**Two-unit metal blanking panel, fitted without tools**

**Who needs it and why**
- Data-hall technicians leave empty units in 19-inch racks, and hot exhaust returns through them to the cold aisle.
- They need a black metal panel that closes two units and goes on and off by hand, from the front, with the rack running.

**Use**
- Push on with 50 N at most; release with 20 N at most at each end.
- Nothing comes loose.
- Stays on against a straight pull of 50 N at each end.
- A 50 N push at the middle bows it 2 mm at most.
- Play on the posts: 0.5 mm at most, so that it does not buzz.
- Open area: 2% of the opening at most.
- Ten years in place at 5 to 45 °C, with 100 removals.

**Size and mass**
- 0.55 kg at most.
- At most 5 mm proud of the posts, to clear the rack door.

**Must fit**
- EIA-310 / IEC 60297 rack: panel width 482.6 mm, room 88.9 mm high between neighbours.
- Square post holes of 9.5 mm, in columns 465.1 mm apart; the middle holes of the two units are 44.45 mm apart.
- Posts 1.5 to 2.5 mm thick. The opening between them is 450.85 mm nominal, 449.3 to 452.4 mm in the field.
- Any plastic: UL 94 V-0.

**Business**
- 30,000 a year.
- Factory cost: €3.50 at most.

**Maker**
- A sheet-metal shop with a small moulding room.
- It buys sheet in standard gauges. Its forming tools cannot cut.
- The budget covers one plastics mould.

The designer's answer:

## What the rack and the hand ask for

The weight is only about 5 N. Three other cases set the design:

- **Pull:** 50 N at each end must not free the panel, yet a finger must free it with 20 N.
- **Push at the middle:** 50 N over a span of about 450 mm, with 2 mm of bow.
- **Spread of racks:** the post edge moves 1.55 mm a side between the narrowest and widest openings, and post thickness varies by 1 mm.

## Holding hard but letting go easily

| Option | Result |
|---|---|
| Screws | Need a tool and can be dropped |
| Snap pins in the square holes | They let go when pulled, so holding 50 N means pulling more than 50 N at each end; 20 N is allowed |
| Sprung slide behind each post edge | The pull is across the slide, so the release force is separate |

I take the slide, one at each end. Both ends use the same latch, turned round, because the budget covers one mould.

## A face that does not bow

A flat 1.21 mm sheet has a second moment of area of 13 mm⁴ and would bow 35 mm under 50 N. Making it stiff enough by thickness takes about 3.1 mm, or 1 kg. Two rearward flanges, 14 mm deep overall, raise the second moment to about 1,610 mm⁴: 50 × 450³ / (48 × 210,000 × 1,610) = 0.3 mm.

The next common gauge up, 1.52 mm, gives about 0.6 kg of steel and breaks the mass limit. I take 1.21 mm, the heaviest gauge that passes, because the flat ears have no flanges to stiffen them.

The flanges are 432.6 mm long and so pass between the posts. A notch at each end, 4 mm wide and 3.5 mm deep, reaches past the 2.4 mm bend zone, so the fold does not tear the ear.

## Hanging on the square holes

Separate pegs would add pieces and cost. Instead, four bridges are pushed out of the ears into the middle hole of each unit. They are 8.6 mm wide, or 8.8 mm with coat, so the panel can drop 0.35 mm in a 9.5 mm hole. Its coated height of 88.1 mm leaves 0.4 mm to each neighbour.

Each bridge rises 2.8 mm. Its mid-line grows from 9.58 to 11.49 mm, a stretch of 19.9%. DC01 steel allows about 28%; half-hard aluminium would crack. Since the forming die cannot cut, the slits are punched first, 1.25 mm wide, so that the punch is no thinner than the sheet.

## A slide for differing posts

The latch body is 12.5 mm long in a 17.2 mm window, which gives 4.7 mm of stroke. The ledge tips are 457.4 mm apart at rest and 448.0 mm drawn back.

A flat ledge high enough for a 2.5 mm post would leave about 1.6 mm of play on a 1.5 mm one. I slope it at 18°, so the spring wedges it against posts from about 2.1 mm thick in a nominal rack; thinner ones keep some play. A pull tries to slide the latch back, but friction at both the ledge and the face plate resists. It slips only if friction is below about tan 9° = 0.16.

The ramp on the nose lies 30° off the push. At 38° the panel would take about 63 N to push on at a friction of 0.35, which dry nylon can reach. For a ramp angle α and a friction µ, the force goes with (tan α + µ) / (1 − 2µ tan α − µ²); this falls from 3.42 to 1.96, which leaves about 36 N. The crest lies 12.6 mm behind the front face, and the flanges are deep enough to shield it in handling. The rib behind the nose stays 1.2 mm below the nose's top; level with it, the latch would have only 0.1 mm to spare in its coated window at the fitting tilt. A lead-in ahead of the ramp gives 1.5 mm a side for centring in the narrowest rack.

A raised grip would use up the 5 mm in front, so the finger goes into a pocket 12 mm wide. Its tail wall is undercut, so the same finger can pull the panel off. The 2.5 mm face plate covers the window throughout the stroke. Left bare, the two windows would open 1.3% of the area.

## Ten years of spring

| Option | Result |
|---|---|
| Moulded nylon leg, 0.9 mm thick and 7 mm long | 4.7 mm of travel strains it 1.5 × 0.9 × 4.7 / 7² = 13% |
| Compression spring behind the body | That gap closes to nothing at full stroke, so the window must grow by the spring's solid length |
| Wire torsion spring across the latch | The coil sits behind the sheet and only its legs reach the window |

I take the torsion spring. It pushes with 2.2 N at rest and 5.7 N drawn back. The latch keeps a moulded leg, but only to hold its tail behind the sheet and the spring in its seat; it bends once, at fitting.

## Pieces and how they are made

| Piece | Count | Material | Process | What it asks of the shape |
|---|---|---|---|---|
| Panel | 1 | DC01 steel, 1.21 mm, black powder coat | Pierced and blanked from coil; flanges and bridges formed in one die; coated | One thickness, end notches, 0.1 mm a face for coat |
| Latch | 2 | PA6 V0, black | Injection moulded, parting at mid-width, slanted side core for face and pocket | Draft of 0.5°, nose cored from both sides |
| Latch spring | 2 | 301 stainless spring wire, 0.7 mm | Wound on a wire former | Two like legs, wound wider than they sit |

At 30,000 a year, coil-fed stamping and moulding suit the cost aim. The only bought parts are the springs, if the shop has no wire former.

## Putting it together

1. Stamp, form and coat the panel.
2. Push a spring sideways into each latch until its leading leg clicks behind the shoe.
3. Pass the latch nose first through its window from the front, tilted 33°.
4. Press the tail down until the barb snaps behind the sheet.
5. Fit the second latch facing the other way, then work both.

There are no screws and no glue.

## Check against the brief

The model still has the shorter ledge with 4.7 mm of stroke; the longer one that the table asks for before release is not in it yet.

| Target | Verdict |
|---|---|
| Push-on, 50 N | To be tested. Estimates: 15 N at a friction of 0.2, 25 N at 0.3 and 36 N at 0.35, which dry nylon can reach. Near 0.4 it comes close to 50 N, so friction is still a weak spot: it must be measured on painted posts, and the ramp made slimmer if it is that high |
| Release, 20 N | To be tested; 5.7 N of spring, about 8 N estimated with friction |
| Nothing loose | To be tested. Latches and springs are captive, but at rest the barb hooks the sheet by only 1.0 mm |
| Pull, 50 N an end | To be tested. The plate beside the pocket sees about 56 N × 5.6 mm / 8 mm³ = 39 MPa, close to the yield of moist nylon; the wedge relies on friction |
| Bow, 2 mm | Met: under 0.6 mm with the ears' own flex and the dishing of the face between its flanges |
| Play, 0.5 mm | Missed on 1.5 mm posts: 0.6 mm in a nominal rack, about 0.85 mm in the widest. Fore and aft, met from 2.0 mm up with the panel centred. Where the wedge doesn't grip, the holes also leave 9.5 − 8.8 = 0.7 mm up and down, a miss: the bridges must be at least 0.2 mm wider. Sideways, the heels stop about 0.6 mm short of each post in a nominal rack and 1.4 mm in the widest, also a miss: they must reach at least 1.2 mm further out. Before release the ledge and its stroke must grow by at least 0.35 / tan 18° = 1.1 mm, and more for a panel pushed sideways; window, spring load and push-on force grow too, so the tail, the spring and the latch's way through its window have to be worked out anew |
| Open area, 2% | Met: seams 361 mm², latches 152 mm² at most, flange-end notches 49 mm², bridge slits 34 mm²; 1.5% in all |
| Ten years, 100 removals | To be tested; the wire peaks at about 1,200 MPa. How far the nylon creeps under the spring at 45 °C has to be worked out |
| Mass, 0.55 kg | Met: 0.52 kg as drawn. The longer ledge puts the crest at about 14.5 mm; flanges some 1.5 mm deeper then make it about 0.53 kg, to be weighed |
| 5 mm proud | Met when seated, at about 4 mm. Pulled forward on 1.5 mm posts in the widest rack, 4.8 mm with the panel centred, but about 5.1 mm at one end if it is also pushed sideways. That is a miss; the longer ledge takes off at least 0.35 mm, leaving about 4.75 mm |
| Rack fit | Met in width and height: 482.6 mm wide before coat, 88.1 mm high with it. With the panel centred, ledges overlap posts by about 1.8 mm or more and, drawn back, clear the narrowest opening by about 0.55 mm a side; off centre, one may catch there until the panel is nudged across, so the longer stroke must cover that too |
| UL 94 V-0 | Met if the grade of nylon is rated V-0 at the latch's thin walls, down to about 0.8 mm |
| Cost, €3.50 | Not costed; steel, coating, springs, labour and tools have to be priced before release. Served by mild steel, formed bridges, one latch shape and snap assembly |

design.py (build123d, millimetres) builds the pieces and their assembly, and ends with product, the parts list, where each made piece names the folder of its shop programs. Its other words: bodies: what moves as one, the first standing still; joints: a tree, each at 0 in the pose drawn; flexible: thin and springy; stops: copies that meet at the end of a range; springs: their two ends; order: each copy with the way it comes from, and how far; show: about six seconds of the product at work; stands: false if it is held, hung or bolted down; mounted: what a wall, door or bench holds; limbs: a latch, tab or flap that bends as part of its piece; yearly: how many are made in a year; spec: the ratings, loads, sizes and flows of such a product; turn: leaves its place by turning; tools: tool points with their payload.

FILE: design.py
"""2U tool-less blanking panel: a steel face with a sprung slide latch at each end, lying on its front."""
import math

from build123d import *


# Rack 19, 2U (EIA-310): square holes of 9.5, posts 450 apart at least
UNIT = 44.45
PANEL_L = 482.6
COAT = 0.1  # room for the powder on each face
PANEL_H = 2 * UNIT - 0.8 - 2 * COAT
HOLE_SPAN = 465.1
POST_T, POST_GAP = 2.5, 449.3  # thickest post, and the narrowest opening of a distorted rack

# Panel: z = 0 is its front face
SHEET = 1.21  # 18 gauge
BEND_R, CORNER_R = 1.2, 2
EAR, NOTCH_W, NOTCH_DEPTH = 21, 4, 3.5
FLANGE_L = PANEL_L - 2 * (EAR + NOTCH_W)
FLANGE_H, EDGE_R = 14, 1  # the flanges shield the latches' crests in handling
BRIDGE_W, BRIDGE_SLOPE = 8.6, 45  # the bridges enter the middle square hole of each unit
BRIDGE_H, CROWN_R, ROOT_R = 2.8, 1.6, 2  # low enough to stretch the steel by less than 20%
SLIT_W, SLIT_L = 1.25, 11  # the slits beside them are punched first, and so are as wide as the sheet is thick
WINDOW_X = 218.5  # outer edge of the latch window
WINDOW_L, WINDOW_W, WINDOW_R = 17.2, 14.9, 0.6
WINDOW_PITCH = 2 * WINDOW_X - WINDOW_L

# Latch: x = 0 is the window's outer edge, z = 0 the panel's front face, and the nose points to +x
STROKE = 4.7
DRAFT = 0.5  # the mould parts at y = 0
WALL, INNER_R, SMALL_R = 1.2, 0.5, 0.3
PLATE_T, PLATE_W, PLATE_R = 2.5, 18, 0.8
PLATE_FRONT, PLATE_TAIL, PLATE_POINT, POINT_R = 8.5, -17, -19.3, 10
TILT, BEVEL_X, RECESS_R = 33, 5.6, 1  # the recess and the bevel under the plate let the latch into its window at this angle
BODY_W, TOP, RIB = 14.4, 8.8, 1.4
GUIDE_Z = SHEET + 0.4  # heel and shoe slide behind the coated sheet
HEEL_X, HEEL_LAND = 6.4, 0.6
GUIDE_X = HEEL_X - HEEL_LAND
NOSE_X, NOSE_LAND, NOSE_WALL = 10.2, 0.3, 1
LEDGE_Z = GUIDE_Z + POST_T + 0.4  # the ledge's tip passes the post even while the ramp presses the heel onto the sheet
WEDGE = 18  # the ledge slopes, and so draws the ear onto the post; friction locks it
HEEL_Z = LEDGE_Z - (NOSE_X - HEEL_X) * math.tan(math.radians(WEDGE))
RAMP, RAMP_X = 30, POST_GAP / 2 - WINDOW_X  # degrees off the push, from the edge of the post to the tip
RAMP_Z = LEDGE_Z + NOSE_LAND + (NOSE_X - RAMP_X) / math.tan(math.radians(RAMP))
CREST_X, CREST_Z = RAMP_X - 1.5, RAMP_Z + 0.8
VALLEY_X, VALLEY_Z, SHOULDER_X = -2.7, 5.7, -12.2
BACK_X = STROKE - WINDOW_L  # the inward stop
LEG_T, LEG_LEAN, LOOP_R = 0.9, 19, 1.6  # the leg bends once, as its barb snaps behind the window's inner edge
BARB_Z, SHOE_X, SHOE_Z = 2.3, -15.5, 3.8  # the shoe slides on over the sheet, and holds the tail
POCKET_FRONT, POCKET_REAR, POCKET_W = 4.7, -8.2, 12
POCKET_LEAN, POCKET_DRAFT = 19, 2  # the pocket's rear wall is undercut, so that a finger can pull on it
STEPS, STEP_RUN, STEP_RISE = 3, 1.1, 0.4
LIP_X, LIP_Z = -0.8, -1
ARROW_X, ARROW_R, ARROW_DEPTH, ARROW_TAPER = -11.5, 2.4, 0.3, 30

# Torsion spring in the latch's loop: the fixed leg presses on the body, the swinging one on the window's inner edge
WIRE = 0.7
WIRE_LEG, FIXED_LEAN, SWING_LEAN = 6.9, 12, 13  # both legs are alike, so it goes in either way round
COIL_R, COIL_PITCH, COILS = 1.4, 0.75, 11
SEAT_R = COIL_R + WIRE / 2 + 0.15  # the coil is shut in between the loop, the body's wall and a shelf
COIL_X, COIL_Y, COIL_Z = -14, 6.3, TOP - LEG_T - SEAT_R
PRELOAD = 42  # degrees that it is wound up when fitted: 2.2 N at rest, 5.7 N drawn back
WRAP = 360 * COILS + 180 - FIXED_LEAN - SWING_LEAN
COIL_L = COIL_PITCH * WRAP / 360
FIXED_TIP = Vector(COIL_R, -WIRE_LEG, 0)
SWING_TIP = Vector(COIL_R, WIRE_LEG, COIL_L).rotate(Axis.Z, WRAP)
RELIEF, RELIEF_X = 1.4, -16  # channel under the plate, through which the tip of the swinging leg goes in
REBATE_X, REBATE_Y, REBATE_Z = -10.85, 5.8, -1  # the fixed leg is shut in between this rebate and the window's side
SWING_X, SHELF_X = -10.2, -13.3  # room for the swinging leg at full stroke


def tan(degrees):
    return math.tan(math.radians(degrees))


def outline(*corners):
    """A face from corners (x, y), or (x, y, radius) where they are rounded."""
    face = Polygon(*[corner[:2] for corner in corners], align=None, mode=Mode.PRIVATE).face()
    for x, y, radius in (corner for corner in corners if len(corner) == 3):
        face = face.fillet_2d(radius, [face.vertices().sort_by_distance((x, y, 0))[0]])
    return face


def arches(lift, width=BRIDGE_W):
    """The room under the front faces (lift = 0) or the rear faces (lift = SHEET) of the four bridges."""
    slope, radii = math.radians(BRIDGE_SLOPE), CROWN_R + SHEET + ROOT_R
    foot = radii * math.sin(slope) + (BRIDGE_H - radii * (1 - math.cos(slope))) / math.tan(slope)
    with BuildSketch() as arch:
        with BuildLine():
            crown = CenterArc((0, BRIDGE_H - CROWN_R), CROWN_R + lift, 90 - BRIDGE_SLOPE, 2 * BRIDGE_SLOPE)
            right = CenterArc((foot, SHEET + ROOT_R), SHEET + ROOT_R - lift, 270 - BRIDGE_SLOPE, BRIDGE_SLOPE)
            left = CenterArc((-foot, SHEET + ROOT_R), SHEET + ROOT_R - lift, 270, BRIDGE_SLOPE)
            Line(crown @ 0, right @ 0)
            Line(crown @ 1, left @ 1)
            Polyline(right @ 1, (foot, -SHEET), (-foot, -SHEET), left @ 0)
        make_face()
    with BuildPart() as rooms:
        with BuildSketch(Plane.XZ.offset(UNIT / 2), Plane.XZ.offset(-UNIT / 2)):
            with GridLocations(HOLE_SPAN, 0, 2, 1):
                add(arch.sketch)
        extrude(amount=width / 2, both=True)
    return rooms.part


def make_panel():
    bend_out = BEND_R + SHEET
    with BuildPart() as panel:
        # Face with its ears, latch windows and slits
        with BuildSketch():
            RectangleRounded(PANEL_L, PANEL_H, CORNER_R)
            with GridLocations(0, PANEL_H, 1, 2):
                Rectangle(FLANGE_L + NOTCH_W, 2 * bend_out, mode=Mode.SUBTRACT)
            with GridLocations(WINDOW_PITCH, 0, 2, 1):
                RectangleRounded(WINDOW_L, WINDOW_W, WINDOW_R, mode=Mode.SUBTRACT)
            with GridLocations(HOLE_SPAN, UNIT, 2, 2), GridLocations(0, BRIDGE_W + SLIT_W, 1, 2):
                SlotOverall(SLIT_L, SLIT_W, mode=Mode.SUBTRACT)
        extrude(amount=SHEET)
        # Flanges, with a relief notch at each end
        with BuildSketch(Plane.YZ):
            RectangleRounded(PANEL_H, 2 * FLANGE_H, bend_out, align=(Align.CENTER, Align.MIN))
            offset(amount=-SHEET, mode=Mode.SUBTRACT)
            Rectangle(PANEL_H, 2 * FLANGE_H, mode=Mode.INTERSECT)
            Rectangle(PANEL_H - 2 * bend_out, 2 * FLANGE_H, mode=Mode.SUBTRACT)
        extrude(amount=(FLANGE_L + NOTCH_W) / 2, both=True)
        with BuildSketch():
            with GridLocations(FLANGE_L + NOTCH_W, PANEL_H, 2, 2):
                SlotOverall(2 * NOTCH_DEPTH, NOTCH_W, rotation=90)
        extrude(amount=FLANGE_H, mode=Mode.SUBTRACT)
        fillet(panel.edges().filter_by(Axis.Y).group_by(Axis.Z)[-1], EDGE_R)
        outermost = panel.edges().filter_by(Axis.Z).group_by(lambda edge: abs(edge.center().Y))[-1]
        fillet([edge for edge in outermost if math.isclose(abs(edge.center().X), PANEL_L / 2 - EAR)], EDGE_R)
        # Bridges, pushed rearward between the slits
        add(arches(SHEET))
        add(arches(0), mode=Mode.SUBTRACT)
        split(bisect_by=Plane.XY)
    return panel.part


def finger_room():
    """The latch's finger pocket with its grip steps, and the arrow that points the way to slide."""
    def floor(x, z, lean):
        """Where a wall that leans from (x, z) meets the floor, one wall below the sloping back."""
        rise = (TOP - VALLEY_Z) / (VALLEY_X - SHOULDER_X)
        depth = (VALLEY_Z - WALL + rise * (VALLEY_X - x) - z) / (1 - rise * tan(lean))
        return x - depth * tan(lean), z + depth, INNER_R

    face = Plane.XY.offset(-PLATE_T)
    steps = [(POCKET_FRONT - k * STEP_RUN - up * STEP_RISE, (k + up) * STEP_RISE - PLATE_T) for k in range(STEPS) for up in (0, 1)]
    with BuildPart() as room:
        with BuildSketch(Plane.XZ):
            add(outline(*steps, (POCKET_FRONT - STEPS * STEP_RUN, STEPS * STEP_RISE - PLATE_T), (LIP_X, LIP_Z, WALL),
                        floor(LIP_X, LIP_Z, POCKET_LEAN + POCKET_DRAFT),
                        floor(POCKET_REAR, -PLATE_T, POCKET_LEAN - POCKET_DRAFT), (POCKET_REAR, -PLATE_T)))
        extrude(amount=POCKET_W / 2, both=True)
        draft(room.faces().filter_by(Axis.Y), face, 2 * DRAFT)
        left, *_, right = room.faces().sort_by(Axis.Y)
        fillet((left.edges() + right.edges()).sort_by(Axis.Z)[2:], SMALL_R)
        with BuildSketch(face):
            with Locations((ARROW_X, 0)):
                RegularPolygon(ARROW_R, 3, rotation=180)
        extrude(amount=ARROW_DEPTH, taper=ARROW_TAPER)
    return room.part


def make_latch():
    def on_leg(z, out=0):
        """A point on the leg's inner face, or so far outside it."""
        return COIL_X - (SEAT_R + out) * math.hypot(1, tan(LEG_LEAN)) - (COIL_Z - z) * tan(LEG_LEAN), z

    def on_top(x):
        """A point on the nose's flat top, which falls from the crest towards the shoulder."""
        return x, TOP + (CREST_Z - TOP) * (x - SHOULDER_X) / (CREST_X - SHOULDER_X)

    recess_z = GUIDE_Z + GUIDE_X * tan(TILT)
    wall_x, shelf_z, roof_z = COIL_X + SEAT_R, COIL_Z - SEAT_R, COIL_Z + SEAT_R
    nose = [(GUIDE_X, GUIDE_Z), (HEEL_X, GUIDE_Z), (HEEL_X, HEEL_Z, SMALL_R), (NOSE_X, LEDGE_Z),
            (NOSE_X, LEDGE_Z + NOSE_LAND), (RAMP_X, RAMP_Z), (CREST_X, CREST_Z), on_top(VALLEY_X)]
    back = [(VALLEY_X, VALLEY_Z, INNER_R), (SHOULDER_X, TOP)]
    leg = [(*on_leg(TOP, LEG_T), LOOP_R), on_leg(BARB_Z, LEG_T), on_leg(GUIDE_Z)]
    shoe = [(SHOE_X, GUIDE_Z), (SHOE_X, BARB_Z), (*on_leg(SHOE_Z), INNER_R)]
    seat = [(*on_leg(roof_z), LOOP_R - LEG_T), (wall_x, roof_z, LOOP_R - LEG_T), (wall_x, shelf_z, COIL_R), (COIL_X, shelf_z),
            (COIL_X, shelf_z - INNER_R), (BACK_X, BARB_Z, INNER_R), (BACK_X, -RELIEF)]
    rebate = [(COIL_X - INNER_R, REBATE_Z), (REBATE_X, REBATE_Z, SMALL_R), (REBATE_X, SHEET), (COIL_X + COIL_R, roof_z - INNER_R),
              (COIL_X - INNER_R, COIL_Z)]
    swing = [(PLATE_POINT, -RELIEF), (SWING_X, -RELIEF, SMALL_R), (SWING_X, 0, INNER_R), (SHELF_X, shelf_z), (COIL_X - INNER_R, COIL_Z),
             (COIL_X - INNER_R, SHEET), (PLATE_POINT, SHEET)]
    with BuildPart() as latch:
        # Face plate: bevelled under its front edge, with a channel over the spring, pointed at the tail
        with BuildSketch(Plane.XZ):
            add(outline((PLATE_POINT, -2 * PLATE_T), (PLATE_FRONT, -2 * PLATE_T), (PLATE_FRONT, (BEVEL_X - PLATE_FRONT) * tan(TILT)),
                        (BEVEL_X, 0), (BACK_X, 0), (BACK_X, -RELIEF, SMALL_R), (RELIEF_X, -RELIEF, SMALL_R), (RELIEF_X, 0), (PLATE_POINT, 0)))
        extrude(amount=PLATE_W / 2, both=True, taper=DRAFT)
        with BuildSketch(Plane.XY.offset(-PLATE_T)):
            half = PLATE_W / 2
            add(outline((PLATE_POINT, 0, POINT_R), (PLATE_TAIL, -half, PLATE_R), (PLATE_FRONT, -half, PLATE_R),
                        (PLATE_FRONT, half, PLATE_R), (PLATE_TAIL, half, PLATE_R)))
        extrude(amount=PLATE_T, mode=Mode.INTERSECT)
        # Body: recess; nose with heel, ledge and ramp; sloping back; leg with barb; the coil's seat.
        # On one side the leg has a shoe, behind which the spring's swinging leg clicks as it is pushed in
        for side, foot in ((1, shoe), (-1, [])):
            with BuildSketch(Plane.XZ):
                add(outline((0, -RELIEF), (0, recess_z, RECESS_R), *nose, *back, *leg, *foot, *seat))
            extrude(amount=BODY_W / 2, dir=(0, side, 0), taper=DRAFT)
        # Rebate for the spring's fixed leg on that side, and room for its swinging leg on the other
        for side, y, room in ((1, REBATE_Y, rebate), (-1, 0, swing)):
            with BuildSketch(Plane.XZ.offset(-y)):
                add(outline(*room))
            extrude(amount=PLATE_W / 2 - y, dir=(0, side, 0), taper=-DRAFT, mode=Mode.SUBTRACT)
        # Centre rib from nose to loop, low enough to pass the window at the fitting tilt
        with BuildSketch(Plane.XZ):
            Polygon((SHOULDER_X, TOP), (VALLEY_X, VALLEY_Z - INNER_R), (VALLEY_X + INNER_R, VALLEY_Z), (VALLEY_X + INNER_R, TOP + 1), align=None)
        extrude(amount=RIB / 2, both=True, taper=DRAFT)
        # The nose is cored from both sides, down to the rib
        with BuildSketch(Plane.XZ.offset(RIB / 2)) as hollow:
            Polygon((0, recess_z), *[corner[:2] for corner in nose], (VALLEY_X, recess_z), align=None)
            offset(amount=-NOSE_WALL, kind=Kind.INTERSECTION)
            fillet(hollow.vertices(), SMALL_R)
        core = extrude(amount=BODY_W / 2, taper=-DRAFT, mode=Mode.SUBTRACT)
        mirror(core, Plane.XZ, mode=Mode.SUBTRACT)
        add(finger_room(), mode=Mode.SUBTRACT)
    return latch.part


def make_latch_spring():
    """Wound about z, from the fixed leg to the swinging one."""
    with BuildPart() as spring:
        with BuildLine() as wire:
            coil = Helix(COIL_PITCH, COIL_L, COIL_R)
            fixed = Line(FIXED_TIP, (COIL_R, -WIRE, 0))
            swinging = Line(Vector(COIL_R, WIRE, COIL_L).rotate(Axis.Z, WRAP), SWING_TIP)
            Spline(fixed @ 1, coil @ 0, tangents=(fixed % 1, coil % 0))
            Spline(coil @ 1, swinging @ 0, tangents=(coil % 1, swinging % 0))
        with BuildSketch(Plane(FIXED_TIP, z_dir=fixed % 0)):
            Circle(WIRE / 2)
        sweep(path=wire.wire())
    return spring.part


RIGHT = Location((WINDOW_X, 0, PLATE_T))
LEFT = Location((-WINDOW_X, 0, PLATE_T), (0, 0, 180))
SEAT = Location((COIL_X, COIL_Y, COIL_Z), (90, 0, FIXED_LEAN))

if __name__ == "__main__":
    panel, latch, spring = make_panel(), make_latch(), make_latch_spring()
    assembly = Compound(children=[
        Location((0, 0, PLATE_T)) * panel,  # Panel-1
        RIGHT * latch,  # Latch-1
        LEFT * latch,  # Latch-2
        RIGHT * SEAT * spring,  # Latch spring-1
        LEFT * SEAT * spring,  # Latch spring-2
    ])


def at(place, *point):
    """A point of a placed piece, in the product's frame."""
    return list((place * Location(point)).position)


LEG_BOX = [[PLATE_POINT, -PLATE_W / 2, SHEET], [COIL_X - INNER_R, PLATE_W / 2, TOP + 1]]
LEG_ROOT = (COIL_X - COIL_R, 0, TOP - LEG_T)
LEG_SWING = 11
PULL_OFF = 50  # newtons on each ledge
ENDS = [("right", 1, RIGHT, 1), ("left", 2, LEFT, -1)]

product = {
    "name": "2U tool-less blanking panel",
    "yearly": 30000,
    "pieces": {
        "Panel": {"folder": "panel", "material": "steel DC01", "finish": "black paint"},
        "Latch": {"folder": "latch", "material": "PA6 V0", "finish": "black plastic"},
        "Latch spring": {"folder": "latch_spring", "material": "stainless spring steel 301", "finish": "stainless steel", "flexible": True},
    },
    "bodies": {"panel": ["Panel-1"], **{f"{side} latch": [f"Latch-{n}", f"Latch spring-{n}"] for side, n, _, _ in ENDS}},
    # Each latch is snapped into its window, and slides there with its plate before the sheet and its heel and shoe behind it
    "joints": [{"name": f"{side} slide", "type": "slide", "on": "panel", "moves": f"{side} latch", "at": at(place, 0, 0, 0),
                "axis": [-way, 0, 0], "range": [0, STROKE]} for side, _, place, way in ENDS],
    "limbs": [{"name": f"{side} leg", "of": f"Latch-{n}", "box": LEG_BOX, "at": at(place, *LEG_ROOT), "axis": [0, -way, 0],
               "range": [0, LEG_SWING]} for side, n, place, way in ENDS],
    # Outward the body meets the window's outer edge, inward its inner edge
    "stops": [{"joint": f"{side} slide", "at": end, "between": ["Panel-1", f"Latch-{n}"]} for side, n, _, _ in ENDS for end in (0, STROKE)],
    "springs": [{"copy": f"Latch spring-{n}", "from": [f"{side} latch", at(place * SEAT, *FIXED_TIP)],
                 "to": ["panel", at(place * SEAT, *SWING_TIP)]} for side, n, place, _ in ENDS],
    "order": [{"put": ["Panel-1"]}] + [step for side, n, place, way in ENDS for step in (
        {"group": side, "steps": [{"put": [f"Latch-{n}"]}, {"put": [f"Latch spring-{n}"], "from": [0, way, 0], "travel": PLATE_W}]},
        {"put": [f"@{side}"], "turn": {"at": at(place, GUIDE_X, 0, SHEET / 2), "axis": [0, -way, 0], "angle": TILT},
         "path": [[-way * GUIDE_X, 0, 0], [-way * 3, 0, -4], [0, 0, -15]]})],
    "show": [{"move": {"right slide": STROKE, "left slide": STROKE}, "seconds": 1.5},
             {"move": {"right slide": 0, "left slide": 0}, "seconds": 0.5}] * 3,
    "stands": False,
    "mounted": ["Panel-1"],  # the rack's posts hold it by its bridges and ears and by both ledges
    "spec": {
        "size": [PANEL_L, PANEL_H, FLANGE_H + PLATE_T],
        "grams": 515,
        "mates": [["Panel-1", "rack 19 2U"]],
        "swap": {"pull": [0, 0, -1], "grip": "Latch-1", "release": "right slide", "tools": False},
        "loads": [{"on": f"Latch-{n}", "newtons": PULL_OFF, "way": [0, 0, 1], "at": at(place, (HEEL_X + NOSE_X) / 2, 0, (HEEL_Z + LEDGE_Z) / 2)}
                  for _, n, place, _ in ENDS],
    },
}
